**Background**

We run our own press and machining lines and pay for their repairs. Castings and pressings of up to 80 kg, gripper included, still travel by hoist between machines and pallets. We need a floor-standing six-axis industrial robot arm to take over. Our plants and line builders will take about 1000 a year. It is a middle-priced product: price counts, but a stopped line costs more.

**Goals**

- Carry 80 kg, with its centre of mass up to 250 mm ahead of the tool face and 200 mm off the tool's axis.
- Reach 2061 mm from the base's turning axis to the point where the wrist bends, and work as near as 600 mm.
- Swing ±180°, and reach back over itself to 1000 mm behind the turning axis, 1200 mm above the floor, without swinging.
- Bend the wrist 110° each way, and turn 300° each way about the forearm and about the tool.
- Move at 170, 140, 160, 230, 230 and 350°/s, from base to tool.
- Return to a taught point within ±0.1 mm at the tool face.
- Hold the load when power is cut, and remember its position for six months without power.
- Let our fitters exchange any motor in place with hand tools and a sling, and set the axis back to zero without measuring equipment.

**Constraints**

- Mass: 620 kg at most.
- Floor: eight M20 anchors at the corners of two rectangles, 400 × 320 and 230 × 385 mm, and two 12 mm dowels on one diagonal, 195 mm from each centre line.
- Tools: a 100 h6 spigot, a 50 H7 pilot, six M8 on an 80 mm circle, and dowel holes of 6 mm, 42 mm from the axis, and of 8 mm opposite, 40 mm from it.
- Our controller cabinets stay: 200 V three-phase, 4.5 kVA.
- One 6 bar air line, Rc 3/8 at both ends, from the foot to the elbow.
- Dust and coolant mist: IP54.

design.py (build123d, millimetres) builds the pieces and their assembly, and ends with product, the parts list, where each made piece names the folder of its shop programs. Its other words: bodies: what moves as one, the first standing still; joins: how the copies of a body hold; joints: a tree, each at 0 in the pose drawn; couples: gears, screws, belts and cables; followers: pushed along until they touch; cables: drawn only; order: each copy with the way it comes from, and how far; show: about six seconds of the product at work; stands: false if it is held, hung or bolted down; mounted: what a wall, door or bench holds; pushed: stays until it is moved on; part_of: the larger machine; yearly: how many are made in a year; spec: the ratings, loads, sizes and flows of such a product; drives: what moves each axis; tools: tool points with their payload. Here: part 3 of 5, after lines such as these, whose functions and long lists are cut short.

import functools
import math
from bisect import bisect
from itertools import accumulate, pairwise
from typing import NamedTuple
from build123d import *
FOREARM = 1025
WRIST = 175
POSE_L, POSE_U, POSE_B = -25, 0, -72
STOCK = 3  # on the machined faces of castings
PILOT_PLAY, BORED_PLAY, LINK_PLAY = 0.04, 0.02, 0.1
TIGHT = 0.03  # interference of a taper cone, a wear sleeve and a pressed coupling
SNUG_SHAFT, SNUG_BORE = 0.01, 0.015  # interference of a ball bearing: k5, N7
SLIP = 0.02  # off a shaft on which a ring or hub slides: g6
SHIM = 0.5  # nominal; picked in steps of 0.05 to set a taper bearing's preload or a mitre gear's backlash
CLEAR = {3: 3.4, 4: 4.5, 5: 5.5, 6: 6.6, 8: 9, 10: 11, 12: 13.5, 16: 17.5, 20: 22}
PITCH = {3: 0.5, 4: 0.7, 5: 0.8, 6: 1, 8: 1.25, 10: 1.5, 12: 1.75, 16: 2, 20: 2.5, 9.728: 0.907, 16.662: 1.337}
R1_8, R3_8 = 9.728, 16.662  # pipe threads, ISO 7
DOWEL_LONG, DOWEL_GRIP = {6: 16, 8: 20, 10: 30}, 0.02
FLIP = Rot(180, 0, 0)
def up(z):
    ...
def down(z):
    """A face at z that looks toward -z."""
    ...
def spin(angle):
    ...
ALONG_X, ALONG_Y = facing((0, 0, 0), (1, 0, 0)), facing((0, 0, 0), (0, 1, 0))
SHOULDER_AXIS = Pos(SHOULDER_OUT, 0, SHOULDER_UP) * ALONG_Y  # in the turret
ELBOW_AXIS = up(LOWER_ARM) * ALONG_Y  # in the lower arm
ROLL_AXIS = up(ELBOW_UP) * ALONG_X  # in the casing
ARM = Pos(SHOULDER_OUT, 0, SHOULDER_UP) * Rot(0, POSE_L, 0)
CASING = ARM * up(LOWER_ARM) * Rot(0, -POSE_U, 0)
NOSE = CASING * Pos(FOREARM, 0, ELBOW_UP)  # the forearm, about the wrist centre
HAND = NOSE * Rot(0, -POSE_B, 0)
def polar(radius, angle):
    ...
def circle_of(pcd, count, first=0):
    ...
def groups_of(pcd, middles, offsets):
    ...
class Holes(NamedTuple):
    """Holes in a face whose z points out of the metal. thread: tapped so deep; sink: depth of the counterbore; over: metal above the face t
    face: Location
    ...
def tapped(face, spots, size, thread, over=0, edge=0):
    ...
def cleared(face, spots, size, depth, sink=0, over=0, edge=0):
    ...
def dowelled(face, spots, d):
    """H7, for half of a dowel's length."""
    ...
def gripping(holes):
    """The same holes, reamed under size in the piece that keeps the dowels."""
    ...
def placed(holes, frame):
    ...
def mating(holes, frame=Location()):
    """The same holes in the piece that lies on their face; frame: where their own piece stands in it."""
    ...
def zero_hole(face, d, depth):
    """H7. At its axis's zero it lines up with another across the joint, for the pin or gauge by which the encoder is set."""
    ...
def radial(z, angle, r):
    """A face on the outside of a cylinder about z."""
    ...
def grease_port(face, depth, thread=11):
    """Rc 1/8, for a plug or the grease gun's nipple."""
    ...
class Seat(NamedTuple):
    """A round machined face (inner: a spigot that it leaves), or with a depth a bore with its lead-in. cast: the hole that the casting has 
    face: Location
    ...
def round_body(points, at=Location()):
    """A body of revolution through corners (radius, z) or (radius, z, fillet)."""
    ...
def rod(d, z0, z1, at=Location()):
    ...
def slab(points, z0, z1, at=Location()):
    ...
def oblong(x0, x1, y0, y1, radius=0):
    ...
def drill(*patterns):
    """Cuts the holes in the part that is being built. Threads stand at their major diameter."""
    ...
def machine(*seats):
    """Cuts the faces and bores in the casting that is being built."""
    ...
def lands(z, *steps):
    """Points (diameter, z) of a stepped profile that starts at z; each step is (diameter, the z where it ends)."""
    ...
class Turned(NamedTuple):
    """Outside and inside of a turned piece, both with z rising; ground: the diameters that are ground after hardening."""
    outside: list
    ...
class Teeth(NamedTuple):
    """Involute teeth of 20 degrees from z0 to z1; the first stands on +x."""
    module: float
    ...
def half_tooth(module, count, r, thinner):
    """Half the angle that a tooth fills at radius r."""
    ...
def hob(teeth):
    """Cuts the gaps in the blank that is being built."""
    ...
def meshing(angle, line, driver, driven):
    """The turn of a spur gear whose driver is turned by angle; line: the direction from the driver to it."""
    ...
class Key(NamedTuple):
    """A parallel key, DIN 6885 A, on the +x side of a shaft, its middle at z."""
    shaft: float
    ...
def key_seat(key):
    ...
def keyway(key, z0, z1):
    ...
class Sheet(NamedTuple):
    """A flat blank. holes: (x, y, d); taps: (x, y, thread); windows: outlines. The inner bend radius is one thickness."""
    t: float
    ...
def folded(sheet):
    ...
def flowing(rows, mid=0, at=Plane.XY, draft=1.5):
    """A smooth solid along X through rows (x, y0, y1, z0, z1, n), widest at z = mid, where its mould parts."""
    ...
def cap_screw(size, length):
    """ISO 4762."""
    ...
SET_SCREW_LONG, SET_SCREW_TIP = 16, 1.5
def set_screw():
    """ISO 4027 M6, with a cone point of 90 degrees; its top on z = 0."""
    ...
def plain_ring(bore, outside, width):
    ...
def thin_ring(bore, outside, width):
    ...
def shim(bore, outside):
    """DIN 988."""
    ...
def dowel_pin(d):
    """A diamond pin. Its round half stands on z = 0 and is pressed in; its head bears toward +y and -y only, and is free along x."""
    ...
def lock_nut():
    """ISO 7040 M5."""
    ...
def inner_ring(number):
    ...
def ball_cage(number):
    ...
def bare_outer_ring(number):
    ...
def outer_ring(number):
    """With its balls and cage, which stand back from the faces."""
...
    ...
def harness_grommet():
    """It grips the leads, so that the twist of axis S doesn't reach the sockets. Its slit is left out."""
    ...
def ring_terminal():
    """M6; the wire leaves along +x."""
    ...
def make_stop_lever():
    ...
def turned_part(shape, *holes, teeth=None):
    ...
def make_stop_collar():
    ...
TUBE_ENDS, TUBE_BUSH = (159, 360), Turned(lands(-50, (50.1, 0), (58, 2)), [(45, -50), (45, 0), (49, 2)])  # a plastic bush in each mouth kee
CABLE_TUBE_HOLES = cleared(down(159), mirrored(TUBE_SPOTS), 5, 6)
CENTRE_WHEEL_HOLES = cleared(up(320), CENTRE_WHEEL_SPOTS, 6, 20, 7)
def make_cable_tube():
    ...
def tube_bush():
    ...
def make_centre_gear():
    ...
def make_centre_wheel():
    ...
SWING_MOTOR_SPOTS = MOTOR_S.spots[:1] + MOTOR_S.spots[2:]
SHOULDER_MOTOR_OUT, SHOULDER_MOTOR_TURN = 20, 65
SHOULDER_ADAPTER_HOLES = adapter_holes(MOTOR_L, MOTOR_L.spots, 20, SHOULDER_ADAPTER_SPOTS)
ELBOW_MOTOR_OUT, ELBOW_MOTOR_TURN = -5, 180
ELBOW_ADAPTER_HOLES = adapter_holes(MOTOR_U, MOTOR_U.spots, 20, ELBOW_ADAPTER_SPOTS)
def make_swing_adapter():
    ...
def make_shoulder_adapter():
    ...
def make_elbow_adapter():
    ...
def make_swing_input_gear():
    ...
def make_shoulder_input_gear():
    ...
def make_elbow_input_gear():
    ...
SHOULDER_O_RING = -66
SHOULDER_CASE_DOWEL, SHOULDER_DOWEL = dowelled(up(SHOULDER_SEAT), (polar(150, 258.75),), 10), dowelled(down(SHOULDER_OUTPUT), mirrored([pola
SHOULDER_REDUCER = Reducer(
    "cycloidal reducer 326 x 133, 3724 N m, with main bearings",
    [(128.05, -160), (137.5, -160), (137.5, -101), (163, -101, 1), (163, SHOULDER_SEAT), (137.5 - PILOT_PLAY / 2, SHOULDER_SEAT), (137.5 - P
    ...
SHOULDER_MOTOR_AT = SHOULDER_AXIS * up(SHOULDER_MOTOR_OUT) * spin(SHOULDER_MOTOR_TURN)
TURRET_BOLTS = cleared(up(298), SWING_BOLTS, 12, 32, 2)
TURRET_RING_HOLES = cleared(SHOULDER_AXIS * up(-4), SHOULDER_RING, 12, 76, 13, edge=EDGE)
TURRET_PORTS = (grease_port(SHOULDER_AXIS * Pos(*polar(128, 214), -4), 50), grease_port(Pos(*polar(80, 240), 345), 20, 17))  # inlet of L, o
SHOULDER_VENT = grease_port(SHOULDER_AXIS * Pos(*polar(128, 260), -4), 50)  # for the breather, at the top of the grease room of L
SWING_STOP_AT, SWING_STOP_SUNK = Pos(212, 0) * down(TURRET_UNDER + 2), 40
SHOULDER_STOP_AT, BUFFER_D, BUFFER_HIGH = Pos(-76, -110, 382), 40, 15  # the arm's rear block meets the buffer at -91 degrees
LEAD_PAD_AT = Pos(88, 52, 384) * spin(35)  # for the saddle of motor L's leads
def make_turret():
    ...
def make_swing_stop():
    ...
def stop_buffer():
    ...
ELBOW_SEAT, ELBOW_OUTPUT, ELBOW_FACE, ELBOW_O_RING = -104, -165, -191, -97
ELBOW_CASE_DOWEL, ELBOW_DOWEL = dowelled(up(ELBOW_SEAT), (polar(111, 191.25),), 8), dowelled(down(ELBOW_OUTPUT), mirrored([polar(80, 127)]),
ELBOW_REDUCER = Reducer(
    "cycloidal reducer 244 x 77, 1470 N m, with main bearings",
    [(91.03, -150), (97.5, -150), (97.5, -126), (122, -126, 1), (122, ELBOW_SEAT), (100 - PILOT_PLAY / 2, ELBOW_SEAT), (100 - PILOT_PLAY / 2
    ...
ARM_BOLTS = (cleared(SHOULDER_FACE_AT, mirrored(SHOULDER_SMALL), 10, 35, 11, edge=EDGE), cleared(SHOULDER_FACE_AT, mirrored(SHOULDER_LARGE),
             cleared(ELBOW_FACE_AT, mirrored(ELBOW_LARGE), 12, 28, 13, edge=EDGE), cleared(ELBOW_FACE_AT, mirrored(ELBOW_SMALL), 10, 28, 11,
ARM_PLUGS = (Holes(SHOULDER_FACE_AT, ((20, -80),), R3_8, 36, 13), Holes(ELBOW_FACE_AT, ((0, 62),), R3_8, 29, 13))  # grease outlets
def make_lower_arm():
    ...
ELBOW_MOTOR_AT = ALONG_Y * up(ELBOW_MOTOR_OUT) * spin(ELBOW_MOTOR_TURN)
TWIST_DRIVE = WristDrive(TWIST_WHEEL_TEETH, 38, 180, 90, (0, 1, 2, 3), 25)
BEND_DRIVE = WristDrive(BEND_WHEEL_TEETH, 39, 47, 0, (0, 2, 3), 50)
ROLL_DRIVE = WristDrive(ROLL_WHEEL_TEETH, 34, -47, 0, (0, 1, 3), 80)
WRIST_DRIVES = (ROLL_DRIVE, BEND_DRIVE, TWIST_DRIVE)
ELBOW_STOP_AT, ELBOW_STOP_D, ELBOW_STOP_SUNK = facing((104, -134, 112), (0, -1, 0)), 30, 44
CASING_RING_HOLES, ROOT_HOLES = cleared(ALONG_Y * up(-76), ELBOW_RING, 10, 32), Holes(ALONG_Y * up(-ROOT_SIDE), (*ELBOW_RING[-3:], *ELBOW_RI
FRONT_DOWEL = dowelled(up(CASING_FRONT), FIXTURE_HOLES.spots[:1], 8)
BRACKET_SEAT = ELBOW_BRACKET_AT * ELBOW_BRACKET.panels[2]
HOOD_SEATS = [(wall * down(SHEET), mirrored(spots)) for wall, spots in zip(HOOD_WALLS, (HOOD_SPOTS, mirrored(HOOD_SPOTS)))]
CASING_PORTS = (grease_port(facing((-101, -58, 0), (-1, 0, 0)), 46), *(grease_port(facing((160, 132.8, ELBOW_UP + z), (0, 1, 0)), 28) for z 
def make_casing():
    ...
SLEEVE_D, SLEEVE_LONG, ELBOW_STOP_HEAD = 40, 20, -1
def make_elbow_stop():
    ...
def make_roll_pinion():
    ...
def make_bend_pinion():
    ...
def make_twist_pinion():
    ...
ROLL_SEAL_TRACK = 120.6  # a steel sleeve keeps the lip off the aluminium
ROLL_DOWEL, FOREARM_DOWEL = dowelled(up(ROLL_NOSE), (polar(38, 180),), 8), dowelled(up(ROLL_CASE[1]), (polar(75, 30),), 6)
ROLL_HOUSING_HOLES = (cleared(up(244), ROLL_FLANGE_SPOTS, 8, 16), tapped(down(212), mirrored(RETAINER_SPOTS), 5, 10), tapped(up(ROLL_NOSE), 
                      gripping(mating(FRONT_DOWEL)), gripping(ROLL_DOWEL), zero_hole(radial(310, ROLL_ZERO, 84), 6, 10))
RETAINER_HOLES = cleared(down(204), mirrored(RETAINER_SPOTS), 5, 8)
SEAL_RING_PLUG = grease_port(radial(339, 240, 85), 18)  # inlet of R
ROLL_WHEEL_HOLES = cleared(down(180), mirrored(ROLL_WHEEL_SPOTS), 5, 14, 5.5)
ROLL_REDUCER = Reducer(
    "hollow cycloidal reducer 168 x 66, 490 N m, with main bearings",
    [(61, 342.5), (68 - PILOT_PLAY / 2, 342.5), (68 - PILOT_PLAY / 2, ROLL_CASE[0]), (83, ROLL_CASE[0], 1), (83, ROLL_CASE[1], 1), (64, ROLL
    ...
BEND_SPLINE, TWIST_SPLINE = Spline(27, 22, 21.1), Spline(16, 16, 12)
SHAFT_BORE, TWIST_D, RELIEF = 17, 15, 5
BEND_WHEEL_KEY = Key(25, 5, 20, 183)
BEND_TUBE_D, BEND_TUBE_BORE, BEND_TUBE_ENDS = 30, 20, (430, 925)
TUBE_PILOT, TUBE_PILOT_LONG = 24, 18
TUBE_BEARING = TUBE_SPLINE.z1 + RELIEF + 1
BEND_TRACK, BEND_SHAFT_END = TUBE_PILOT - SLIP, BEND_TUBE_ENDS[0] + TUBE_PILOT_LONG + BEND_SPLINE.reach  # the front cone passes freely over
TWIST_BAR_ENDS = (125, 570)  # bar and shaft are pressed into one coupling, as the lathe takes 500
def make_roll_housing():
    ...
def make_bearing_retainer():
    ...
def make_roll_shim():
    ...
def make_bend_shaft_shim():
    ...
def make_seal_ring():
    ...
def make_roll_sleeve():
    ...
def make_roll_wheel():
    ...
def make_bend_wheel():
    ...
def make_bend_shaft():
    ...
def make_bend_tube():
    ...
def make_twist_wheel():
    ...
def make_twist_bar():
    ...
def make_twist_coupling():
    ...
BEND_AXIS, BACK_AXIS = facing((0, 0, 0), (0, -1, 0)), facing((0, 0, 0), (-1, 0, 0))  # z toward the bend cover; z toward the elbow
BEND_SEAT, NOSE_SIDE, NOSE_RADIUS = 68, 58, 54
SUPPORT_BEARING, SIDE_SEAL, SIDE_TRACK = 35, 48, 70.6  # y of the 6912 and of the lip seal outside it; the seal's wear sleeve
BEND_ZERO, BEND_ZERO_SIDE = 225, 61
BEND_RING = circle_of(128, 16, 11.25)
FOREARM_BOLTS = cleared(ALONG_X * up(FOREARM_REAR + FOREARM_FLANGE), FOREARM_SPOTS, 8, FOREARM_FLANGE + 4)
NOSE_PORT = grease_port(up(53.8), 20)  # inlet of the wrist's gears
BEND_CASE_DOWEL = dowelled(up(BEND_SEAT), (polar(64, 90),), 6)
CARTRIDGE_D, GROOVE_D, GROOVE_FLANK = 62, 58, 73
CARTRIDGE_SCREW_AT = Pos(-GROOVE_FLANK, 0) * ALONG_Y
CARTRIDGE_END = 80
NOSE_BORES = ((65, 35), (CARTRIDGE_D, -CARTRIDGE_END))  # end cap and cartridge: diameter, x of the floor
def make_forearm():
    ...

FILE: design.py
# ---------------------------------------------------------------- mitre gears: apex on the origin, hub toward +z; straight teeth
MITRE_MODULE, MITRE_ADDENDUM, MITRE_DEDENDUM, MITRE_BACKLASH = 2, 1.6, 2, 0.02  # off each tooth; the shims set it


class Mitre(NamedTuple):
    count: int
    front: float

    def point(self, height, side=0.0):
        """(x, y, z) at the heel, so far above the pitch cone."""
        pitch = MITRE_MODULE * self.count / 2
        return Vector(pitch + height / math.sqrt(2), side, pitch - height / math.sqrt(2))

    @property
    def head(self):
        """(diameter, z) of the face cone and the back cone."""
        tip, back = self.point(MITRE_ADDENDUM), self.point(-3.5)
        return [(2 * tip.X * self.front / tip.Z, self.front), (2 * tip.X, tip.Z), (2 * back.X, back.Z)]

    @property
    def gap(self):
        """Corners of one tooth gap at the heel, about +x; all its lines run to the apex."""
        virtual = self.count * math.sqrt(2)
        pitch, flank = MITRE_MODULE * virtual / 2, []
        for height in (-MITRE_DEDENDUM, -1, 0, 0.9, MITRE_ADDENDUM + 0.3):
            half = math.pi / virtual - half_tooth(MITRE_MODULE, virtual, pitch + max(height, -1.5), MITRE_BACKLASH)
            flank.append((height, (pitch + height) * half))
        return [self.point(height, -half) for height, half in flank[::-1]] + [self.point(height, half) for height, half in flank]


def cut_gaps(mitre):
    gap = Solid.make_loft([Wire.make_polygon([p * scale for p in mitre.gap]) for scale in (0.55, 1.15)], ruled=True)
    add([gap.moved(spin(360 * (k + 0.5) / mitre.count)) for k in range(mitre.count)], mode=Mode.SUBTRACT)


SMALL_MITRE, LARGE_MITRE = Mitre(18, 14), Mitre(28, 23)
SMALL_MITRE_KEY, LARGE_MITRE_KEY = Key(12, 4, 12, 21.7), Key(14, 5, 16, 32.7)
SMALL_MITRE_BLANK = Turned([*SMALL_MITRE.head, *lands(SMALL_MITRE.head[-1][1], (19, 29 - SHIM))], lands(SMALL_MITRE.front, (12, 29 - SHIM)), (12,))
LARGE_MITRE_BLANK = Turned([*LARGE_MITRE.head, *lands(LARGE_MITRE.head[-1][1], (26, 42 - SHIM))], lands(LARGE_MITRE.front, (14, 42 - SHIM)), (14,))
MITRE_SHOULDER = FOREARM - BEND_TUBE_ENDS[1]  # the bend tube is pressed on up to it
MITRE_SHAFT_END = MITRE_SHOULDER + TUBE_PILOT_LONG + BEND_SPLINE.reach
SNAP_GROOVE, SNAP_WIDE, SNAP_THICK = 38.5, 2.3, 1.5  # snap ring SW 40: it has no lugs, so it opens inside the cartridge and clears the 6808's outer ring
MITRE_SHAFT = Turned([*LARGE_MITRE.head, *lands(LARGE_MITRE.head[-1][1], (43.5, 35), (40, 66), (SNAP_GROOVE, 66.1 + SNAP_THICK), (40, 82), (BEND_TUBE_D, MITRE_SHOULDER), (TUBE_PILOT + TIGHT, MITRE_SHOULDER + TUBE_PILOT_LONG),
                                                *BEND_SPLINE.steps(MITRE_SHAFT_END))],
                     lands(LARGE_MITRE.front, (28 - SNUG_BORE, 37), (24 - SNUG_BORE, 72), (SHAFT_BORE, MITRE_SHAFT_END)), (40, TUBE_PILOT + TIGHT, 28 - SNUG_BORE, 24 - SNUG_BORE))
CARTRIDGE = Turned([*lands(35, (CARTRIDGE_D + SNUG_SHAFT, GROOVE_FLANK - 3), (GROOVE_D, GROOVE_FLANK)), *lands(GROOVE_FLANK + (CARTRIDGE_D - GROOVE_D) / 2, (CARTRIDGE_D + SNUG_SHAFT, CARTRIDGE_END))],
                   lands(35, (52 - SNUG_BORE, 42), (48.5, 59), (52 - SNUG_BORE, CARTRIDGE_END)), (52 - SNUG_BORE,))
TWIST_SHAFT_END = FOREARM - TWIST_BAR_ENDS[1]
TWIST_SHAFT = Turned(lands(14.5, (12, 37), (TWIST_D, TWIST_SHAFT_END - TWIST_SPLINE.reach), *TWIST_SPLINE.steps(TWIST_SHAFT_END)), ground=(12, TWIST_D))
SHAFT_END_HOLE = tapped(down(14.5), ((0, 0),), 4, 11)
END_WASHER = Sheet(2, oblong(-9, 9, -9, 9, 9), screw_holes(((0, 0),), 4))


def mitre_gear(mitre, blank, key):
    with BuildPart() as gear:
        revolve(blank.section, Axis.Z)
        cut_gaps(mitre)
        keyway(key, mitre.front, blank.outside[-1][1])
    return gear.part


@functools.cache
def make_twist_mitre_gear():
    return mitre_gear(SMALL_MITRE, SMALL_MITRE_BLANK, SMALL_MITRE_KEY)


def make_bend_mitre_gear():
    return mitre_gear(LARGE_MITRE, LARGE_MITRE_BLANK, LARGE_MITRE_KEY)


def make_bend_mitre_shaft():
    with BuildPart() as shaft:
        revolve(MITRE_SHAFT.section, Axis.Z)
        cut_gaps(LARGE_MITRE)
        hob(BEND_SPLINE.teeth(MITRE_SHAFT_END))
    return shaft.part


def make_bearing_cartridge():
    return turned_part(CARTRIDGE)


def make_twist_shaft():
    with BuildPart() as shaft:
        revolve(TWIST_SHAFT.section, Axis.Z)
        key_seat(SMALL_MITRE_KEY)
        hob(TWIST_SPLINE.teeth(TWIST_SHAFT_END))
        drill(SHAFT_END_HOLE)
    return shaft.part


@functools.cache
def make_end_washer():
    return folded(END_WASHER)


def end_cap():
    with BuildPart() as cap:
        add(round_body([(0, 6), (29, 6), (29, 0), (32, 0), (32.5, 0.8), (32.5, 8), (0, 8)]))
    return cap.part


# ---------------------------------------------------------------- wrist (x toward the flange)
RING_FACE, RING_RADIUS, BEND_OUTPUT, COVER_FACE = 98, 89, 111, 127
SIDE_SEAT, CROSS_OUT, TWIST_SEAT, TWIST_OUTPUT = 50, 87, 125, 161
COVER_RIM_SPOTS, COVER_HUB_SPOTS = groups_of(158, (0, 180), (12, 44, 76)), circle_of(88, 16)
COVER_PLUG_SPOTS = ((2, 20),)
TWIST_RING = circle_of(124, 12, 15)[1:11]
FLANGE_SCREWS = groups_of(66, (90, 270), (15, 41))
COVER_DOWEL, RING_DOWEL = dowelled(up(BEND_OUTPUT), (polar(30, 270),), 6), dowelled(up(RING_FACE), (polar(80, 28),), 6)
TWIST_CASE_DOWEL, FLANGE_DOWEL = dowelled(up(TWIST_SEAT), (polar(62, 180),), 6), dowelled(up(TWIST_OUTPUT), (polar(31, 0),), 6)
BEND_REDUCER = Reducer(
    "cycloidal reducer 140 x 51, 41 to 1, 412 N m, with main bearings",
    [(10.04, 60), (55 - PILOT_PLAY / 2, 60), (55 - PILOT_PLAY / 2, BEND_SEAT), (70, BEND_SEAT), (70, 80), (58, 80), (58, 106), (52.03, 106), (52.03, 92), (44.05, 92), (44.05, 78), (50.05, 78), (50.05, 66), (10.04, 66)],
    (cleared(up(80), BEND_RING, 6, 12), gripping(mating(BEND_CASE_DOWEL))),
    [(20.04, 66.5), (50, 66.5), (50, 77.95), (44, 77.95), (44, 92.05), (51.98, 92.05), (51.98, BEND_OUTPUT), (0, BEND_OUTPUT), (0, 100), (20.04, 100)],
    (tapped(up(BEND_OUTPUT), COVER_HUB_SPOTS, 8, 14), Holes(up(BEND_OUTPUT), COVER_PLUG_SPOTS, 8, 13), COVER_DOWEL), 41, 4.8)
TWIST_REDUCER = Reducer(
    "cycloidal reducer 138 x 44, 41 to 1, 245 N m, with main bearings",
    [(8.04, 117), (55 - PILOT_PLAY / 2, 117), (55 - PILOT_PLAY / 2, TWIST_SEAT), (69, TWIST_SEAT), (69, 137, 2), (56, 137), (56, 159, 1), (50.03, 159), (50.03, 143), (43.05, 143), (43.05, 132), (50.03, 132), (50.03, 122), (8.04, 122)],
    (cleared(up(137), TWIST_RING, 6, 12), mating(TWIST_CASE_DOWEL)),
    [(15.04, 122.5), (49.98, 122.5), (49.98, 131.95), (43, 131.95), (43, 143.05), (49.98, 143.05), (49.98, TWIST_OUTPUT), (0, TWIST_OUTPUT), (0, 146), (15.04, 146)],
    (tapped(up(TWIST_OUTPUT), FLANGE_SCREWS, 8, 14), FLANGE_DOWEL), 41, 3.2)
BEND_INPUT = Turned(lands(23.5, (13.98, 42), (20, 57), (26, 59.95), (20, 66.05), (40, 99)))
TWIST_INPUT = Turned(lands(14.5, (11.98, 29), (22, 29.95), (16, 35.05), (30, 58)))  # z from the last mitre's apex


def reducer_input(shape, key):
    with BuildPart() as shaft:
        revolve(shape.section, Axis.Z)
        key_seat(key)
        drill(tapped(down(shape.outside[0][1]), ((0, 0),), 4, 11))
    return shaft.part


WRIST_ROWS = [(15, -92, 40, -84, 84, 5), (60, -90, 56, -76, 76, 4), (92, -78, 64, -72, 72, 2.6), (120, -68, 68, -68, 68, 2)]
WRIST_WEDGE = [(-60, -100), (120, -100), (50, 0), (120, 100), (-60, 100)]  # where the forearm's neck passes, at 125 degrees each way
WRIST_ROOM = [(0, -90), (57, -90), (57, 19), (69, 32), (69, 135), (0, 135)]
SIDE_PAD_END = 114
SIDE_SPOTS = shifted(groups_of(68, (0,), (58, 79, 100)), (CROSS_OUT, 0))
CROSS_AT = Pos(CROSS_OUT, 0, 0)
WRIST_PORT = grease_port(Pos(109, 0) * down(-70.6), 50)  # outlet of T
WRIST_ZEROS = (zero_hole(BEND_AXIS * radial(BEND_ZERO_SIDE, BEND_ZERO, RING_RADIUS), 6, 18), zero_hole(ALONG_X * radial(118, 300, 69), 6, 9))  # the gauge of T sits on the flange's dowel holes
WRIST_HOLES = (tapped(BEND_AXIS * up(RING_FACE), COVER_RIM_SPOTS, 8, 18), tapped(ALONG_X * up(TWIST_SEAT), TWIST_RING, 6, 15), tapped(ALONG_Y * up(SIDE_SEAT), SIDE_SPOTS, 6, 14),
               gripping(placed(RING_DOWEL, BEND_AXIS)), gripping(placed(TWIST_CASE_DOWEL, ALONG_X)), WRIST_PORT, *WRIST_ZEROS)
WRIST_SEATS = (Seat(BEND_AXIS * up(RING_FACE), 186, cast=138), Seat(BEND_AXIS * up(RING_FACE), 144, depth=66, cast=138),
               Seat(ALONG_X * up(TWIST_SEAT), 146, cast=48), Seat(ALONG_X * up(TWIST_SEAT), 110, depth=8.5, cast=48), Seat(CROSS_AT * ALONG_Y * up(SIDE_SEAT), 50, depth=24, cast=44))


@functools.cache
def wrist_body_room():
    with BuildPart() as room:
        add([round_body(WRIST_ROOM, BEND_AXIS), round_body([(0, 66), (24, 66, 8), (24, 165), (0, 165)], ALONG_X), rod(44, 0, 90, CROSS_AT * ALONG_Y)])
    return room.part


@functools.cache
def wrist_body_skin():
    with BuildPart() as skin:
        add([flowing(WRIST_ROWS), round_body([(0, 90), (60, 90), (69, 108, 20), (69, TWIST_SEAT + STOCK), (0, TWIST_SEAT + STOCK)], ALONG_X)])
        add([slab(WRIST_WEDGE, -53, 80, ALONG_Y), slab(oblong(0, SIDE_PAD_END, -80, 80), SIDE_SEAT + STOCK, 80, ALONG_Y)], mode=Mode.SUBTRACT)
        add(round_body([(0, 55), (RING_RADIUS, 55, 4), (RING_RADIUS, RING_FACE + STOCK), (0, RING_FACE + STOCK)], BEND_AXIS))
    return skin.part


def make_wrist_body():
    with BuildPart() as wrist:
        add(wrist_body_skin())
        add(wrist_body_room(), mode=Mode.SUBTRACT)
        add(slab(oblong(0, SIDE_PAD_END, -80, 80), SIDE_SEAT, 80, ALONG_Y), mode=Mode.SUBTRACT)
        machine(*WRIST_SEATS)
        drill(*WRIST_HOLES)
    return wrist.part


BEND_COVER = Turned([*lands(94, (144 - PILOT_PLAY, RING_FACE), (2 * RING_RADIUS, 104)), (164, 112), (114, COVER_FACE)], lands(94, (120, 108), (104, BEND_OUTPUT), (0, COVER_FACE)))
COVER_RIM_HOLES = cleared(up(107), COVER_RIM_SPOTS, 8, 9, over=16)
COVER_HUB_HOLES = cleared(up(COVER_FACE), COVER_HUB_SPOTS, 8, 16, 8.5)
COVER_PLUG = Holes(up(COVER_FACE), COVER_PLUG_SPOTS, R3_8, 20, 19)  # grease outlet of B


def make_bend_cover():
    return turned_part(BEND_COVER, COVER_RIM_HOLES, COVER_HUB_HOLES, COVER_PLUG, gripping(mating(COVER_DOWEL)), mating(RING_DOWEL))


# Side housing: z is the wrist's y, but for its outline
SIDE_LEVELS = (27, SIDE_SEAT, 72, 75, 92)  # spigot ends, seat, underside of the case, its floor, its rim
SIDE_FOOT, SIDE_CASE, SIDE_ROOM = [(-48, -48, 48), (112, -48, 10), (112, 48, 10), (-48, 48, 48)], oblong(-55, CROSS_OUT + 55, -55, 55, 55), oblong(-47, CROSS_OUT + 47, -47, 47, 47)
# The 6912's inner ring slides on its spigot, 1 clear of the shoulder, so that the bend reducer alone fixes the wrist along its axis
SIDE_SPIGOTS = ((0, 48, SIDE_LEVELS[0]), (0, 60 - SLIP, 31), (0, 70, SIDE_SEAL + 1), (CROSS_OUT, 50 - BORED_PLAY, SIDE_LEVELS[0]))  # x, diameter, z of the end

NOSE_RECESS = Seat(down(NOSE_SIDE + 2), 2 * NOSE_RADIUS + 5, SIDE_SPIGOTS[2][1])
SIDE_BORE, SIDE_LIP, SIDE_GROOVE = (42, 30), 39, (44.5, 71, 72.85)
SIDE_COVER_SPOTS = (*(polar(51, a) for a in (90, 150, 210, 270)), *shifted([polar(51, a) for a in (-90, -30, 30, 90)], (CROSS_OUT, 0)))
SIDE_BOLTS = cleared(up(SIDE_LEVELS[3]), SIDE_SPOTS, 6, 26, 7)
SIDE_RIM_HOLES = tapped(up(SIDE_LEVELS[4]), SIDE_COVER_SPOTS, 4, 9)
SIDE_COVER = Sheet(SHEET, SIDE_CASE, screw_holes(SIDE_COVER_SPOTS, 4))
CROSS_TEETH, CROSS_KEY = Teeth(1.5, 58, 77, 88), Key(20, 5, 12, 79.5)
CROSS_SHAFT = Turned(lands(14.5, (12, 29), (25 + SNUG_SHAFT, 39), (28, 59), (20 + SNUG_SHAFT, 88), (19, 89.3), (20 + SNUG_SHAFT, 91.3)))
CROSS_GEAR = Turned(lands(71, (29, 77), (CROSS_TEETH.tip, 88)), lands(71, (20.03, 88)), (20.03,))


def make_side_housing():
    end, seat, under, floor, rim = SIDE_LEVELS
    with BuildPart() as housing:
        add([slab(SIDE_FOOT, seat, under), slab(SIDE_CASE, under, rim)])
        add(rod(NOSE_RECESS.d, 0, seat, NOSE_RECESS.face), mode=Mode.SUBTRACT)
        add([rod(d, z, under, Pos(x, 0)) for x, d, z in SIDE_SPIGOTS])
        add(slab(SIDE_ROOM, floor, rim), mode=Mode.SUBTRACT)
        for x in (0, CROSS_OUT):
            add([rod(SIDE_LIP, end, rim, Pos(x, 0)), rod(*SIDE_BORE, rim, Pos(x, 0)), rod(*SIDE_GROOVE, Pos(x, 0))], mode=Mode.SUBTRACT)
        drill(SIDE_BOLTS, SIDE_RIM_HOLES)
    return housing.part


def make_side_cover():
    return folded(SIDE_COVER)


@functools.cache
def make_cross_shaft():
    with BuildPart() as shaft:
        revolve(CROSS_SHAFT.section, Axis.Z)
        key_seat(SMALL_MITRE_KEY)
        key_seat(CROSS_KEY)
        drill(SHAFT_END_HOLE)
    return shaft.part


@functools.cache
def make_cross_gear():
    with BuildPart() as gear:
        revolve(CROSS_GEAR.section, Axis.Z)
        hob(CROSS_TEETH)
        keyway(CROSS_KEY, 71, 88)
    return gear.part


# Tool face: 100 h6 spigot, 50 H7 pilot, six M8 on 80, dowel holes of 6 and 8 H7
TOOL_FLANGE = Turned(lands(159.5, (112, WRIST - 8), (99.99, WRIST)), lands(159.5, (100, TWIST_OUTPUT), (0, WRIST - 6), (50, WRIST)))
FLANGE_BOLTS = Holes(up(WRIST), FLANGE_SCREWS, CLEAR[8], 15, 0, 13.5, 8.5)
FLANGE_HOLES = (FLANGE_BOLTS, Holes(up(WRIST), circle_of(80, 6, 30), 8, 18, 17), Holes(up(WRIST), ((42, 0),), 6, 10, reamed=True), Holes(up(WRIST), ((-40, 0),), 8, 16, reamed=True))


def make_tool_flange():
    return turned_part(TOOL_FLANGE, *FLANGE_HOLES, gripping(mating(FLANGE_DOWEL)))


# ---------------------------------------------------------------- where things stand
SHOULDER, SHOULDER_OUTER, ELBOW_INNER, ELBOW = SHOULDER_AXIS, ARM * ALONG_Y, ARM * ELBOW_AXIS, CASING * ALONG_Y
ROLL, BACK, BEND, COVER, SIDE, TWIST = CASING * ROLL_AXIS, NOSE * BACK_AXIS, NOSE * BEND_AXIS, HAND * BEND_AXIS, HAND * ALONG_Y, HAND * ALONG_X

# Each gear is turned into mesh with the one before it
SWING_ROTOR = SWING_MOTOR_AT * spin(meshing(0, SWING_MOTOR_LINE, CENTRE_WHEEL_TEETH, SWING_PINION_TEETH) - SWING_MOTOR_LINE)
SHOULDER_ROTOR, ELBOW_ROTOR = SHOULDER_OUTER * up(SHOULDER_MOTOR_OUT), ELBOW_INNER * up(ELBOW_MOTOR_OUT)
BEND_SHAFT_AT = ROLL * spin(180)
WRIST_ROTORS = [CASING * drive.rotor_at(angle) for drive, angle in zip(WRIST_DRIVES, (0, 180, 0))]
MITRE_SHAFT_AT, BEND_INPUT_AT = BACK * spin(180), BEND * spin(180 + 180 / LARGE_MITRE.count)
CROSS_TURN = 180 + 180 / SMALL_MITRE.count + POSE_B
LAST_TURN = meshing(CROSS_TURN, 0, CROSS_TEETH, CROSS_TEETH)
CROSS_SHAFTS = [SIDE * spin(CROSS_TURN), SIDE * CROSS_AT * spin(LAST_TURN)]
TWIST_INPUT_AT = HAND * CROSS_AT * ALONG_X * spin(180 / SMALL_MITRE.count - LAST_TURN)
SMALL_MITRES = [BACK, *CROSS_SHAFTS, TWIST_INPUT_AT]

SWING_MOTOR, SHOULDER_MOTOR, ELBOW_MOTOR = SWING_MOTOR_AT * spin(90), SHOULDER_MOTOR_AT, CASING * ELBOW_MOTOR_AT
WRIST_MOTORS = [CASING * drive.motor_at for drive in WRIST_DRIVES]
MOTORS = [(SWING_MOTOR, MOTOR_S), (SHOULDER_MOTOR, MOTOR_L), (ELBOW_MOTOR, MOTOR_U), *((at, MOTOR_W) for at in WRIST_MOTORS)]
ADAPTERS = [(SHOULDER_MOTOR, SHOULDER_ADAPTER_HOLES), (ELBOW_MOTOR, ELBOW_ADAPTER_HOLES)]
SADDLE_PLACES = [POST_AT * POST.panels[2] * Pos(*POST_SADDLE, BRACKET_THICK), TURRET_BRACKET_AT * TURRET_BRACKET.panels[1] * Pos(*TURRET_BRACKET_SADDLE, BRACKET_THICK),
                 ARM * LOW_GUIDE_AT * LOW_GUIDE.panels[2] * Pos(*LOW_GUIDE_SADDLE, SHEET), ARM * HIGH_GUIDE_AT * HIGH_GUIDE.panels[4] * Pos(*HIGH_GUIDE_SADDLE, SHEET),
                 CASING * ELBOW_BRACKET_AT * Pos(*ELBOW_BRACKET_SADDLE, BRACKET_THICK), CASING * HOOD_AT * Pos(*HOOD_SADDLE, SHEET),
                 CASING * RAIL_AT * Pos(*RAIL_SADDLE, SHEET), LEAD_PAD_AT]
SADDLE_BORES = [*[SADDLE_BORE] * 6, SMALL_SADDLE, SMALL_SADDLE]
SADDLE_BACKS = [at * down(-sheet.t) for at, sheet in zip(SADDLE_PLACES, (POST, TURRET_BRACKET, LOW_GUIDE, HIGH_GUIDE, ELBOW_BRACKET, HOOD, RAIL))]
PLATE_AT = PANEL_AT * up(GASKET)
PANEL_FACE = PLATE_AT * up(PANEL_THICK)
HATCH_AT, BOARD_AT = PANEL_FACE * Pos(*HATCH_MIDDLE, GASKET), PLATE_AT * Pos(*BOARD_MIDDLE) * down(-STANDOFF)
UNIONS = [(PANEL_FACE * Pos(*AIR_INLET)), CASING * HOOD_WALLS[1] * Pos(*HOOD_AIR) * FLIP]
RATING_PLATE_AT = Pos(-312, -BOX_WIDE / 2, BOX_FLOOR) * Rot(90 - BOX_DRAFT, 0, 0) * Pos(0, 40)
LEVER_AT = Pos(LEVER_PIVOT, 0, BASE_TOP)
GREASE_PORTS = [frame * port.face for frame, ports in ((Location(), (*TURRET_PORTS, BASE_PORT)), (CASING, CASING_PORTS), (ROLL, [SEAL_RING_PLUG]), (NOSE, [NOSE_PORT]), (HAND, [WRIST_PORT])) for port in ports]


def in_holes(frame, holes):
    return [frame * place for place in holes.places]


def on_spots(frame, spots):
    return [frame * Pos(u, v) for u, v in spots]


# A dowel clocks each reducer and link on its pilot. Its diamond head is free along the radius, so that the pilot alone centres. The copy that it is pressed into, and its hole there
DOWEL_HOLES = (("Base", BASE_DOWEL), ("Swing reducer carrier", TURRET_DOWEL), ("Turret", mating(SHOULDER_CASE_DOWEL, SHOULDER)), ("Shoulder reducer carrier", placed(SHOULDER_DOWEL, SHOULDER_OUTER)),
               ("Casing", mating(ELBOW_CASE_DOWEL, ELBOW)), ("Elbow reducer carrier", placed(ELBOW_DOWEL, ELBOW_INNER)), ("Roll housing", mating(FRONT_DOWEL, ROLL)), ("Roll housing", placed(ROLL_DOWEL, ROLL)),
               ("Roll reducer case", placed(FOREARM_DOWEL, ROLL)), ("Bend reducer case", mating(BEND_CASE_DOWEL, BEND)), ("Bend cover", mating(COVER_DOWEL, COVER)), ("Wrist body", placed(RING_DOWEL, COVER)),
               ("Wrist body", placed(TWIST_CASE_DOWEL, TWIST)), ("Tool flange", mating(FLANGE_DOWEL, TWIST)))
DOWELS = {d: [(f"{host}-1", holes.face * Pos(u, v, -long / 2) * spin(math.degrees(math.atan2(v, u)))) for host, holes in DOWEL_HOLES if holes.d == d for u, v in holes.spots] for d, long in DOWEL_LONG.items()}


if __name__ == "__main__":
    swing_crank, shoulder_crank, elbow_crank, roll_crank = (reducer_crank(r) for r in (SWING_REDUCER, SHOULDER_REDUCER, ELBOW_REDUCER, ROLL_REDUCER))
    assembly = Compound(children=[
        Location() * make_base(),  # Base-1
        *[at * plain_ring(21, 37, 3) for at in ANCHOR_HOLES.places],  # Anchor washer
        *[at * up(3) * cap_screw(20, ANCHOR_SEAT + 3) for at in ANCHOR_HOLES.places],  # Anchor bolt
        GROMMET_AT * harness_grommet(),  # Harness grommet-1
        EARTH_AT * ring_terminal(),  # Earth terminal-1
        EARTH_AT * up(1) * cap_screw(6, 10),  # Earth screw-1
        RATING_PLATE_AT * make_rating_plate(),  # Rating plate-1
        PANEL_AT * folded(PANEL_GASKET),  # Panel gasket-1
        PLATE_AT * make_connector_plate(),  # Connector plate-1
        *[at * cap_screw(6, 16) for at in on_spots(PANEL_FACE, PANEL_SPOTS)],  # Plate screw
        PANEL_FACE * Pos(*SOCKET_PLACES[0]) * panel_socket(0),  # Encoder socket-1
        PANEL_FACE * Pos(*SOCKET_PLACES[1]) * panel_socket(1),  # Power socket-1
        *[at * cap_screw(4, 8) for place, spots in zip(SOCKET_PLACES, SOCKET_SPOTS) for at in on_spots(PANEL_FACE * Pos(*place, 4), spots)],  # Socket screw
        HATCH_AT * up(-GASKET) * folded(HATCH_GASKET),  # Hatch gasket-1
        HATCH_AT * make_battery_hatch(),  # Battery hatch-1
        HATCH_AT * battery_pack(),  # Battery pack-1
        *[at * cap_screw(4, 8) for at in on_spots(HATCH_AT * up(HATCH.t), HATCH_SPOTS)],  # Hatch screw
        *[at * cap_screw(4, 10) for at in on_spots(HATCH_AT * up(HATCH.t), BATTERY_SPOTS)],  # Battery screw
        BOARD_AT * make_battery_board(),  # Battery board-1
        *[at * standoff() for at in on_spots(BOARD_AT * up(-STANDOFF), BOARD_SPOTS)],  # Standoff
        *[at * cap_screw(3, 6) for at in on_spots(BOARD_AT * up(BOARD_THICK), BOARD_SPOTS)],  # Board screw
        *[at * air_union() for at in UNIONS],  # Air union
        *[at * down(-sheet.t) * union_nut() for at, sheet in zip(UNIONS, (PANEL, HOOD))],  # Union nut
        LEVER_AT * up(0.03) * make_stop_lever(),  # Stop lever-1
        LEVER_AT * make_stop_collar(),  # Stop collar-1
        LEVER_AT * up(25) * cap_screw(20, 50),  # Stop screw-1
        *[at * cap_screw(20, 35) for at in LEVER_STOP_HOLES.places],  # Lever stop
        Location() * reducer_case(SWING_REDUCER),  # Swing reducer case-1
        Location() * reducer_carrier(SWING_REDUCER),  # Swing reducer carrier-1
        *[at * swing_crank for at in SWING_REDUCER.crank_places(0)],  # Swing reducer crank
        *[at * cap_screw(12, 45) for at in SWING_REDUCER.case_holes[0].places],  # Swing ring screw
        Location() * make_cable_tube(),  # Cable tube-1
        *[at * tube_bush() for at in (down(TUBE_ENDS[0]), up(TUBE_ENDS[1]))],  # Tube bush
        *[at * cap_screw(5, 16) for at in CABLE_TUBE_HOLES.places],  # Tube screw
        Location() * make_centre_gear(),  # Centre gear-1
        Location() * make_centre_wheel(),  # Centre wheel-1
        *[at * cap_screw(6, 25) for at in CENTRE_WHEEL_HOLES.places],  # Centre wheel screw
        *[up(z) * inner_ring("6812") for z in (248, 312)],  # 6812 inner ring
        *[up(z) * outer_ring("6812") for z in (248, 312)],  # 6812 outer ring
        Location() * make_turret(),  # Turret-1
        *[at * cap_screw(12, 55) for at in TURRET_BOLTS.places],  # Turret screw
        SWING_STOP_AT * make_swing_stop(),  # Swing stop-1
        SWING_STOP_AT * up(33) * cap_screw(8, 90),  # Swing stop screw-1
        SHOULDER_STOP_AT * stop_buffer(),  # Shoulder buffer-1
        *[at * dowel_pin(10) for _, at in DOWELS[10]],  # Dowel 10
        *[at * dowel_pin(8) for _, at in DOWELS[8]],  # Dowel 8
        *[at * dowel_pin(6) for _, at in DOWELS[6]],  # Dowel 6
        *[at * pipe_plug(R1_8) for at in GREASE_PORTS],  # Small grease plug
        SHOULDER_VENT.face * breather(),  # Breather-1
        SWING_MOTOR_AT * make_swing_adapter(),  # Swing adapter-1
        SHOULDER_MOTOR * make_shoulder_adapter(),  # Shoulder adapter-1
        ELBOW_MOTOR * make_elbow_adapter(),  # Elbow adapter-1
        *[at * cap_screw(6, 20) for frame, holes in ADAPTERS for at in in_holes(frame, holes[1])],  # Adapter screw
        *[at * down(-4.5) * oil_seal(50, 72, 12.5) for at in (SWING_MOTOR, SHOULDER_MOTOR)],  # Motor seal
        ELBOW_MOTOR * down(-6.5) * oil_seal(42, 60, 12.5),  # Elbow motor seal-1
        SWING_MOTOR * up(-55) * outer_ring("6310"),  # 6310 outer ring-1
        SWING_MOTOR * up(-55) * inner_ring("6310"),  # 6310 inner ring-1
        SWING_ROTOR * up(-57.05) * circlip(47, 5.1, 2),  # Circlip 50-1
        SWING_ROTOR * make_swing_input_gear(),  # Swing input gear-1
        SWING_ROTOR * down(-92) * cap_screw(8, 55),  # Swing gear screw-1
        SWING_MOTOR * motor_case(MOTOR_S),  # Swing motor stator-1
        SWING_ROTOR * motor_rotor(MOTOR_S),  # Swing motor rotor-1
        SWING_MOTOR * motor_bearing(MOTOR_S, 0),  # Swing motor front bearing-1
        SWING_MOTOR * motor_bearing(MOTOR_S, 1),  # Swing motor rear bearing-1
        SWING_MOTOR * motor_brake(MOTOR_S),  # Swing motor brake-1
        SWING_MOTOR * motor_encoder(MOTOR_S),  # Swing motor encoder-1
        *[at * cap_screw(12, 60) for at in on_spots(SWING_MOTOR_AT * up(MOTOR_S.flange), SWING_MOTOR_SPOTS)],  # Swing motor screw
        *[at * MOTOR_L.key.place * parallel_key(10, 32) for at in (SWING_ROTOR, SHOULDER_ROTOR)],  # Key 10
        SHOULDER * reducer_case(SHOULDER_REDUCER),  # Shoulder reducer case-1
        SHOULDER_OUTER * reducer_carrier(SHOULDER_REDUCER),  # Shoulder reducer carrier-1
        *[SHOULDER_OUTER * at * shoulder_crank for at in SHOULDER_REDUCER.crank_places(0)],  # Shoulder reducer crank
        SHOULDER * up(SHOULDER_O_RING) * o_ring(270, 3),  # Shoulder O-ring-1
        *[at * cap_screw(12, 80) for at in TURRET_RING_HOLES.places],  # Shoulder ring screw
        SHOULDER_ROTOR * make_shoulder_input_gear(),  # Shoulder input gear-1
        SHOULDER_ROTOR * down(-168) * cap_screw(8, 130),  # Shoulder gear screw-1
        SHOULDER_MOTOR * motor_case(MOTOR_L),  # Shoulder motor stator-1
        SHOULDER_ROTOR * motor_rotor(MOTOR_L),  # Shoulder motor rotor-1
        SHOULDER_MOTOR * motor_bearing(MOTOR_L, 0),  # Shoulder motor front bearing-1
        SHOULDER_MOTOR * motor_bearing(MOTOR_L, 1),  # Shoulder motor rear bearing-1
        SHOULDER_MOTOR * motor_brake(MOTOR_L),  # Shoulder motor brake-1
        SHOULDER_MOTOR * motor_encoder(MOTOR_L),  # Shoulder motor encoder-1
        *[at * cap_screw(12, 65) for at in on_spots(SHOULDER_MOTOR * up(MOTOR_L.flange), MOTOR_L.spots)],  # Shoulder motor screw
        ARM * make_lower_arm(),  # Lower arm-1
        *[at * cap_screw(10, 40) for at in in_holes(ARM, ARM_BOLTS[0])],  # Shoulder hub screw
        *[at * cap_screw(16, 45) for at in in_holes(ARM, ARM_BOLTS[1])],  # Shoulder hub bolt
        *[at * cap_screw(12, 30) for at in in_holes(ARM, ARM_BOLTS[2])],  # Elbow hub bolt
        *[at * cap_screw(10, 30) for at in in_holes(ARM, ARM_BOLTS[3])],  # Elbow hub screw
        *[at * pipe_plug(R3_8) for at in (*(ARM * plug.places[0] for plug in ARM_PLUGS), COVER * COVER_PLUG.places[0])],  # Grease plug
        ELBOW * reducer_case(ELBOW_REDUCER),  # Elbow reducer case-1
        ELBOW_INNER * reducer_carrier(ELBOW_REDUCER),  # Elbow reducer carrier-1
        *[ELBOW_INNER * at * elbow_crank for at in ELBOW_REDUCER.crank_places(0)],  # Elbow reducer crank
        ELBOW * up(ELBOW_O_RING) * o_ring(195, 3),  # Elbow O-ring-1
        CASING * make_casing(),  # Casing-1
        *[at * cap_screw(10, 45) for at in in_holes(CASING, CASING_RING_HOLES)],  # Elbow ring screw
        CASING * ELBOW_STOP_AT * make_elbow_stop(),  # Elbow stop-1
        CASING * ELBOW_STOP_AT * plain_ring(ELBOW_STOP_D - 0.5, SLEEVE_D, SLEEVE_LONG),  # Elbow buffer-1
        CASING * ELBOW_STOP_AT * up(ELBOW_STOP_HEAD) * cap_screw(6, 55),  # Elbow stop screw-1
        ELBOW_ROTOR * make_elbow_input_gear(),  # Elbow input gear-1
        ELBOW_ROTOR * down(-144) * cap_screw(8, 115),  # Elbow gear screw-1
        ELBOW_ROTOR * MOTOR_U.key.place * parallel_key(8, 25),  # Key 8-1
        ELBOW_MOTOR * motor_case(MOTOR_U),  # Elbow motor stator-1
        ELBOW_ROTOR * motor_rotor(MOTOR_U),  # Elbow motor rotor-1
        ELBOW_MOTOR * motor_bearing(MOTOR_U, 0),  # Elbow motor front bearing-1
        ELBOW_MOTOR * motor_bearing(MOTOR_U, 1),  # Elbow motor rear bearing-1
        ELBOW_MOTOR * motor_brake(MOTOR_U),  # Elbow motor brake-1
        ELBOW_MOTOR * motor_encoder(MOTOR_U),  # Elbow motor encoder-1
        *[at * cap_screw(8, 55) for at in on_spots(ELBOW_MOTOR * up(MOTOR_U.flange), MOTOR_U.spots)],  # Elbow motor screw
        *[at * motor_case(MOTOR_W) for at in WRIST_MOTORS],  # Wrist motor stator
        *[at * motor_rotor(MOTOR_W) for at in WRIST_ROTORS],  # Wrist motor rotor
        *[at * motor_bearing(MOTOR_W, 0) for at in WRIST_MOTORS],  # Wrist motor front bearing
        *[at * motor_bearing(MOTOR_W, 1) for at in WRIST_MOTORS],  # Wrist motor rear bearing
        *[at * motor_brake(MOTOR_W) for at in WRIST_MOTORS],  # Wrist motor brake
        *[at * motor_encoder(MOTOR_W) for at in WRIST_MOTORS],  # Wrist motor encoder
        *[at * MOTOR_W.key.place * parallel_key(6, 20) for at in WRIST_ROTORS],  # Key 6
        *[at * cap_screw(8, 25) for frame, drive in zip(WRIST_MOTORS, WRIST_DRIVES) for at in on_spots(frame * up(MOTOR_W.flange), drive.spots)],  # Wrist motor screw
        *[at * motor.power_socket * motor_plug(*LARGE_PLUG) for at, motor in MOTORS[:3]],  # Large power plug
        *[at * motor.power_socket * motor_plug(*SMALL_PLUG) for at, motor in MOTORS[3:]],  # Power plug
        *[at * motor.encoder_socket * motor_plug(*ENCODER_PLUG) for at, motor in MOTORS],  # Encoder plug
        WRIST_ROTORS[0] * make_roll_pinion(),  # Roll pinion-1
        WRIST_ROTORS[1] * make_bend_pinion(),  # Bend pinion-1
        WRIST_ROTORS[2] * make_twist_pinion(),  # Twist pinion-1
        WRIST_ROTORS[0] * down(ROLL_DRIVE.teeth.z0) * cap_screw(6, ROLL_DRIVE.end_screw),  # Roll pinion screw-1
        WRIST_ROTORS[1] * down(BEND_DRIVE.teeth.z0) * cap_screw(6, BEND_DRIVE.end_screw),  # Bend pinion screw-1
        WRIST_ROTORS[2] * down(TWIST_DRIVE.teeth.z0) * cap_screw(6, TWIST_DRIVE.end_screw),  # Twist pinion screw-1
        ROLL * make_roll_housing(),  # Roll housing-1
        *[at * cap_screw(8, 30) for at in in_holes(ROLL, ROLL_HOUSING_HOLES[0])],  # Roll housing screw
        ROLL * make_bearing_retainer(),  # Bearing retainer-1
        *[at * cap_screw(5, 16) for at in in_holes(ROLL, RETAINER_HOLES)],  # Retainer screw
        ROLL * up(215 - SHIM) * make_roll_shim(),  # Roll shim-1
        ROLL * up(198 - SHIM) * make_bend_shaft_shim(),  # Bend shaft shim-1
        ROLL * up(215) * taper_cup("32913"),  # 32913 cup-1
        ROLL * up(215) * taper_cone("32913"),  # 32913 cone-1
        ROLL * down(303) * taper_cup("32909"),  # 32909 cup-1
        ROLL * down(303) * taper_cone("32909"),  # 32909 cone-1
        ROLL * make_roll_sleeve(),  # Roll sleeve-1
        ROLL * make_roll_wheel(),  # Roll wheel-1
        *[at * cap_screw(5, 20) for at in in_holes(ROLL, ROLL_WHEEL_HOLES)],  # Roll wheel screw
        *[ROLL * at * taper_cup("32005") for at in (up(198), down(240))],  # 32005 cup
        *[ROLL * at * taper_cone("32005") for at in (up(198), down(240))],  # 32005 cone
        BEND_SHAFT_AT * make_bend_shaft(),  # Bend shaft-1
        BEND_SHAFT_AT * BEND_WHEEL_KEY.place * parallel_key(5, 20),  # Bend wheel key-1
        BEND_SHAFT_AT * make_bend_wheel(),  # Bend wheel-1
        BEND_SHAFT_AT * make_bend_tube(),  # Bend tube-1

        ROLL * up(BEND_TUBE_ENDS[0] + TUBE_BEARING) * outer_ring("6702"),  # 6702 outer ring-1
        ROLL * up(BEND_TUBE_ENDS[0] + TUBE_BEARING) * inner_ring("6702"),  # 6702 inner ring-1
        ROLL * up(152) * outer_ring("6904"),  # 6904 outer ring-1
        ROLL * up(152) * inner_ring("6904"),  # 6904 inner ring-1
        ROLL * down(169) * oil_seal(TWIST_D, 32 + TIGHT, 7),  # Twist bar seal-1
        ROLL * make_twist_wheel(),  # Twist wheel-1
        ROLL * up(105) * outer_ring("6003"),  # 6003 outer ring-1
        ROLL * up(105) * inner_ring("6003"),  # 6003 inner ring-1
        ROLL * up(103.98) * circlip(16.2, 2.3, 1),  # Circlip 17-1
        ROLL * make_twist_bar(),  # Twist bar-1
        ROLL * up(TWIST_BAR_ENDS[1]) * make_twist_coupling(),  # Twist coupling-1
        ROLL * make_seal_ring(),  # Seal ring-1
        ROLL * up(324.5) * thin_ring(120 - TIGHT, ROLL_SEAL_TRACK, 13),  # Wear sleeve-1
        ROLL * up(326) * oil_seal(ROLL_SEAL_TRACK, 136, 9),  # Roll seal-1
        ROLL * reducer_case(ROLL_REDUCER),  # Roll reducer case-1
        ROLL * reducer_carrier(ROLL_REDUCER),  # Roll reducer carrier-1
        *[ROLL * at * roll_crank for at in ROLL_REDUCER.crank_places(0)],  # Roll reducer crank
        *[at * cap_screw(6, 40) for at in in_holes(ROLL, ROLL_REDUCER.carrier_holes[0])],  # Roll carrier screw
        ROLL * down(399.5) * oil_seal(BEND_TRACK, 40, 7),  # Bend shaft seal-1
        NOSE * make_forearm(),  # Forearm-1
        *[at * cap_screw(8, 85) for at in in_holes(NOSE, FOREARM_BOLTS)],  # Forearm screw
        BACK * make_bearing_cartridge(),  # Bearing cartridge-1
        NOSE * CARTRIDGE_SCREW_AT * up((GROOVE_D + SET_SCREW_TIP) / 2 + SET_SCREW_LONG) * set_screw(),  # Cartridge screw-1
        *[BACK * up(z) * outer_ring("6808") for z in (35, 59)],  # 6808 outer ring
        *[BACK * up(z) * inner_ring("6808") for z in (35, 59)],  # 6808 inner ring
        BACK * up(66.03) * snap_ring(SNAP_GROOVE, SNAP_WIDE, SNAP_THICK),  # Circlip 40-1
        BACK * down(79) * oil_seal(40, 52, 7),  # Cartridge seal-1
        MITRE_SHAFT_AT * make_bend_mitre_shaft(),  # Bend mitre shaft-1
        BACK * up(67) * outer_ring("6802"),  # 6802 outer ring-1
        BACK * up(67) * inner_ring("6802"),  # 6802 inner ring-1
        BACK * down(48) * oil_seal(15, 24, 7),  # Twist shaft seal-1
        BACK * up(29) * bare_outer_ring("6001"),  # 6001 outer ring-1
        BACK * up(29) * ball_cage("6001"),  # 6001 ball cage-1
        BACK * up(29) * inner_ring("6001"),  # 6001 inner ring-1
        BACK * make_twist_shaft(),  # Twist shaft-1
        *[at * make_twist_mitre_gear() for at in SMALL_MITRES],  # Twist mitre gear
        *[at * SMALL_MITRE_KEY.place * parallel_key(4, 12) for at in SMALL_MITRES],  # Key 4
        *[at * up(29 - SHIM) * shim(12, 18) for at in SMALL_MITRES],  # Twist mitre shim
        *[at * make_end_washer() for at in (*(at * down(SMALL_MITRE.front) for at in SMALL_MITRES), BEND_INPUT_AT * down(LARGE_MITRE.front))],  # End washer
        *[at * up(END_WASHER.t) * cap_screw(4, 12) for at in (*(at * down(SMALL_MITRE.front) for at in SMALL_MITRES), BEND_INPUT_AT * down(LARGE_MITRE.front))],  # End screw
        NOSE * ALONG_X * up(NOSE_BORES[0][1]) * end_cap(),  # End cap-1
        BEND * reducer_case(BEND_REDUCER),  # Bend reducer case-1
        COVER * reducer_carrier(BEND_REDUCER),  # Bend reducer carrier-1
        BEND_INPUT_AT * reducer_input(BEND_INPUT, LARGE_MITRE_KEY),  # Bend reducer input-1
        BEND_INPUT_AT * make_bend_mitre_gear(),  # Bend mitre gear-1
        BEND_INPUT_AT * LARGE_MITRE_KEY.place * parallel_key(5, 16),  # Bend mitre key-1
        BEND_INPUT_AT * up(42 - SHIM) * shim(14, 20),  # Bend mitre shim-1
        *[at * CROSS_KEY.place * parallel_key(5, 12) for at in CROSS_SHAFTS],  # Key 5
        *[at * cap_screw(6, 25) for at in in_holes(BEND, BEND_REDUCER.case_holes[0])],  # Bend ring screw
        HAND * make_wrist_body(),  # Wrist body-1
        COVER * make_bend_cover(),  # Bend cover-1
        *[at * cap_screw(8, 25) for at in in_holes(COVER, COVER_RIM_HOLES)],  # Cover rim screw
        *[at * cap_screw(8, 20) for at in in_holes(COVER, COVER_HUB_HOLES)],  # Cover hub screw
        SIDE * up(SUPPORT_BEARING) * outer_ring("6912"),  # 6912 outer ring-1
        SIDE * up(SUPPORT_BEARING) * inner_ring("6912"),  # 6912 inner ring-1
        SIDE * down(NOSE_SIDE) * oil_seal(SIDE_TRACK, 90, NOSE_SIDE - SIDE_SEAL),  # Side seal-1
        SIDE * up(SIDE_SEAL + 1.5) * thin_ring(70 - TIGHT, SIDE_TRACK, 10),  # Side wear sleeve-1
        SIDE * make_side_housing(),  # Side housing-1
        *[at * cap_screw(6, 30) for at in in_holes(SIDE, SIDE_BOLTS)],  # Side housing screw
        *[at * make_cross_shaft() for at in CROSS_SHAFTS],  # Cross shaft
        *[at * up(30) * outer_ring("6905") for at in CROSS_SHAFTS],  # 6905 outer ring
        *[at * up(30) * inner_ring("6905") for at in CROSS_SHAFTS],  # 6905 inner ring
        *[at * up(59) * outer_ring("6004") for at in CROSS_SHAFTS],  # 6004 outer ring
        *[at * up(59) * inner_ring("6004") for at in CROSS_SHAFTS],  # 6004 inner ring
        *[at * up(71.03) * circlip(44.5, -4.1, 1.75) for at in CROSS_SHAFTS],  # Circlip 42
        *[at * make_cross_gear() for at in CROSS_SHAFTS],  # Cross gear
        *[at * up(88.03) * circlip(19, 2.6, 1.2) for at in CROSS_SHAFTS],  # Circlip 20
        SIDE * up(SIDE_LEVELS[4]) * make_side_cover(),  # Side cover-1
        *[at * up(SHEET) * cap_screw(4, 10) for at in in_holes(SIDE, SIDE_RIM_HOLES)],  # Side cover screw
        TWIST * reducer_case(TWIST_REDUCER),  # Twist reducer case-1
        TWIST * reducer_carrier(TWIST_REDUCER),  # Twist reducer carrier-1
        TWIST_INPUT_AT * reducer_input(TWIST_INPUT, SMALL_MITRE_KEY),  # Twist reducer input-1
        *[at * cap_screw(6, 25) for at in in_holes(TWIST, TWIST_REDUCER.case_holes[0])],  # Twist ring screw
        TWIST * make_tool_flange(),  # Tool flange-1
        *[at * cap_screw(8, 18) for at in in_holes(TWIST, FLANGE_BOLTS)],  # Flange screw
        POST_AT * make_harness_post(),  # Harness post-1
        TURRET_BRACKET_AT * make_turret_bracket(),  # Turret bracket-1
        ARM * LOW_GUIDE_AT * make_low_guide(),  # Low guide-1
        ARM * HIGH_GUIDE_AT * make_high_guide(),  # High guide-1
        CASING * ELBOW_BRACKET_AT * make_elbow_bracket(),  # Elbow bracket-1
        CASING * HOOD_AT * make_harness_hood(),  # Harness hood-1
        CASING * RAIL_AT * make_lead_rail(),  # Lead rail-1
        *[at * up(BRACKET_THICK) * cap_screw(8, 16) for frame, spots in ((POST_AT, POST_SPOTS), (TURRET_BRACKET_AT, TURRET_BRACKET_SPOTS), (CASING * BRACKET_SEAT, ELBOW_BRACKET_SPOTS)) for at in on_spots(frame, spots)],  # Bracket screw
        *[at * up(SHEET) * cap_screw(6, 16) for frame, spots in ((LOW_GUIDE_AT, LOW_GUIDE_SPOTS), (HIGH_GUIDE_SEAT, HIGH_GUIDE_SPOTS)) for at in on_spots(ARM * frame, spots)],  # Guide screw
        *[at * up(SHEET) * cap_screw(6, 12) for frame, spots in (*HOOD_SEATS, (RAIL_AT, RAIL_SPOTS)) for at in on_spots(CASING * frame, spots)],  # Hood screw
        *[at * saddle_clamp(SADDLE_BORE) for at in SADDLE_PLACES[:6]],  # Saddle clamp
        *[at * saddle_clamp(SMALL_SADDLE) for at in SADDLE_PLACES[6:]],  # Small saddle clamp
        *[at * up(2) * cap_screw(5, 14) for frame, bore in zip(SADDLE_PLACES, SADDLE_BORES) for at in on_spots(frame, saddle_spots(bore))],  # Saddle screw
        *[at * lock_nut() for frame, bore in zip(SADDLE_BACKS, SADDLE_BORES) for at in on_spots(frame, saddle_spots(bore))],  # Saddle nut
    ])


# ---------------------------------------------------------------- the product
BLUE, BLACK = "#1e74e8 paint", "black paint"
GEAR_STEEL, SHEET_STEEL = "case-hardening steel 16MnCr5", "steel DC01"


def spot(frame, x=0, y=0, z=0):
    return [round(v, 3) for v in (frame * Pos(x, y, z)).position]


def way(frame, x=0, y=0, z=1):
    return [round(v, 6) for v in (frame * Pos(x, y, z)).position - frame.position]


def each(name, *numbers):
    """Copies 1 to n, or first to last."""
    first, last = numbers if len(numbers) == 2 else (1, *numbers)
    return [f"{name}-{k}" for k in range(first, last + 1)]


def one(*names, k=1):
    return [f"{name}-{k}" for name in names]


def thread(face, d, length, male=False, pitch=None):
    return {"male": male, "d": d, "pitch": pitch or PITCH[d], "from": spot(face), "to": spot(face, z=-length)}


def threads(*patterns):
    return [thread(place, holes.d, holes.thread) for holes in patterns if holes.thread for place in holes.places]


def made(material, finish, *names):
    return {name: {"folder": name.lower().replace(" ", "_"), "material": material, "finish": finish} for name in names}


def bought(name, finish, material, grams=None, **more):
    return {"bought": name, "finish": finish, "material": material, **({"grams": round(grams, 1)} if grams else {}), **more}


def motor_pieces(name, motor):
    def part(finish, share, *listed):
        return bought(motor.name, finish, "steel", 1000 * motor.kg * share, threads=list(listed))
    return {f"{name} motor stator": part(BLACK, 0.52, thread(motor.power_socket * up(SOCKET_LONG), motor.plug.thread, SOCKET_LONG, True, 1.5)),
            f"{name} motor rotor": part("bright steel", 0.25, thread(down(-motor.shaft), motor.end_thread, 22)), f"{name} motor brake": part(BLACK, 0.17),
            **{f"{name} motor {end} bearing": bought(motor.name, "ground steel", "steel") for end in ("front", "rear")},
            f"{name} motor encoder": part("black plastic", 0.03, thread(motor.encoder_socket * up(SOCKET_LONG), ENCODER_PLUG.thread, SOCKET_LONG, True, 1))}


def reducer_pieces(name, reducer, shaft=None):
    inner = {f"{name} reducer input": bought(reducer.name, "ground steel", "steel", 60 * reducer.kg, threads=[thread(down(shaft.outside[0][1]), 4, 11)])} if shaft else {
        f"{name} reducer crank": bought(reducer.name, "ground steel", "steel")}
    return {f"{name} reducer case": bought(reducer.name, BLUE, "steel", 340 * reducer.kg, threads=threads(*reducer.case_holes)),
            f"{name} reducer carrier": bought(reducer.name, "ground steel", "steel", 600 * reducer.kg, threads=threads(*reducer.carrier_holes)), **inner}


SCREWS = {"Plate screw": "6x16", "Socket screw": "4x8", "Hatch screw": "4x8", "Battery screw": "4x10", "Earth screw": "6x10", "Board screw": "3x6", "Stop screw": "20x50", "Lever stop": "20x35", "Swing stop screw": "8x90", "Tube screw": "5x16", "Centre wheel screw": "6x25", "Adapter screw": "6x20",
          "Swing gear screw": "8x55", "Swing motor screw": "12x60", "Shoulder gear screw": "8x130", "Shoulder motor screw": "12x65", "Elbow stop screw": "6x55",
          "Elbow motor screw": "8x55", "Wrist motor screw": "8x25", "Roll pinion screw": "6x80", "Bend pinion screw": "6x50", "Twist pinion screw": "6x25", "Retainer screw": "5x16",
          "Roll wheel screw": "5x20", "End screw": "4x12", "Bend ring screw": "6x25", "Side housing screw": "6x30", "Flange screw": "8x18",
          "Bracket screw": "8x16", "Guide screw": "6x16", "Hood screw": "6x12", "Saddle screw": "5x14"}
PAINTED_SCREWS = {"Swing ring screw": "12x45", "Turret screw": "12x55", "Shoulder ring screw": "12x80", "Shoulder hub screw": "10x40", "Shoulder hub bolt": "16x45", "Elbow hub bolt": "12x30",
                  "Elbow hub screw": "10x30", "Elbow ring screw": "10x45", "Roll housing screw": "8x30", "Forearm screw": "8x85", "Cover rim screw": "8x25", "Cover hub screw": "8x20",
                  "Side cover screw": "4x10", "Twist ring screw": "6x25"}
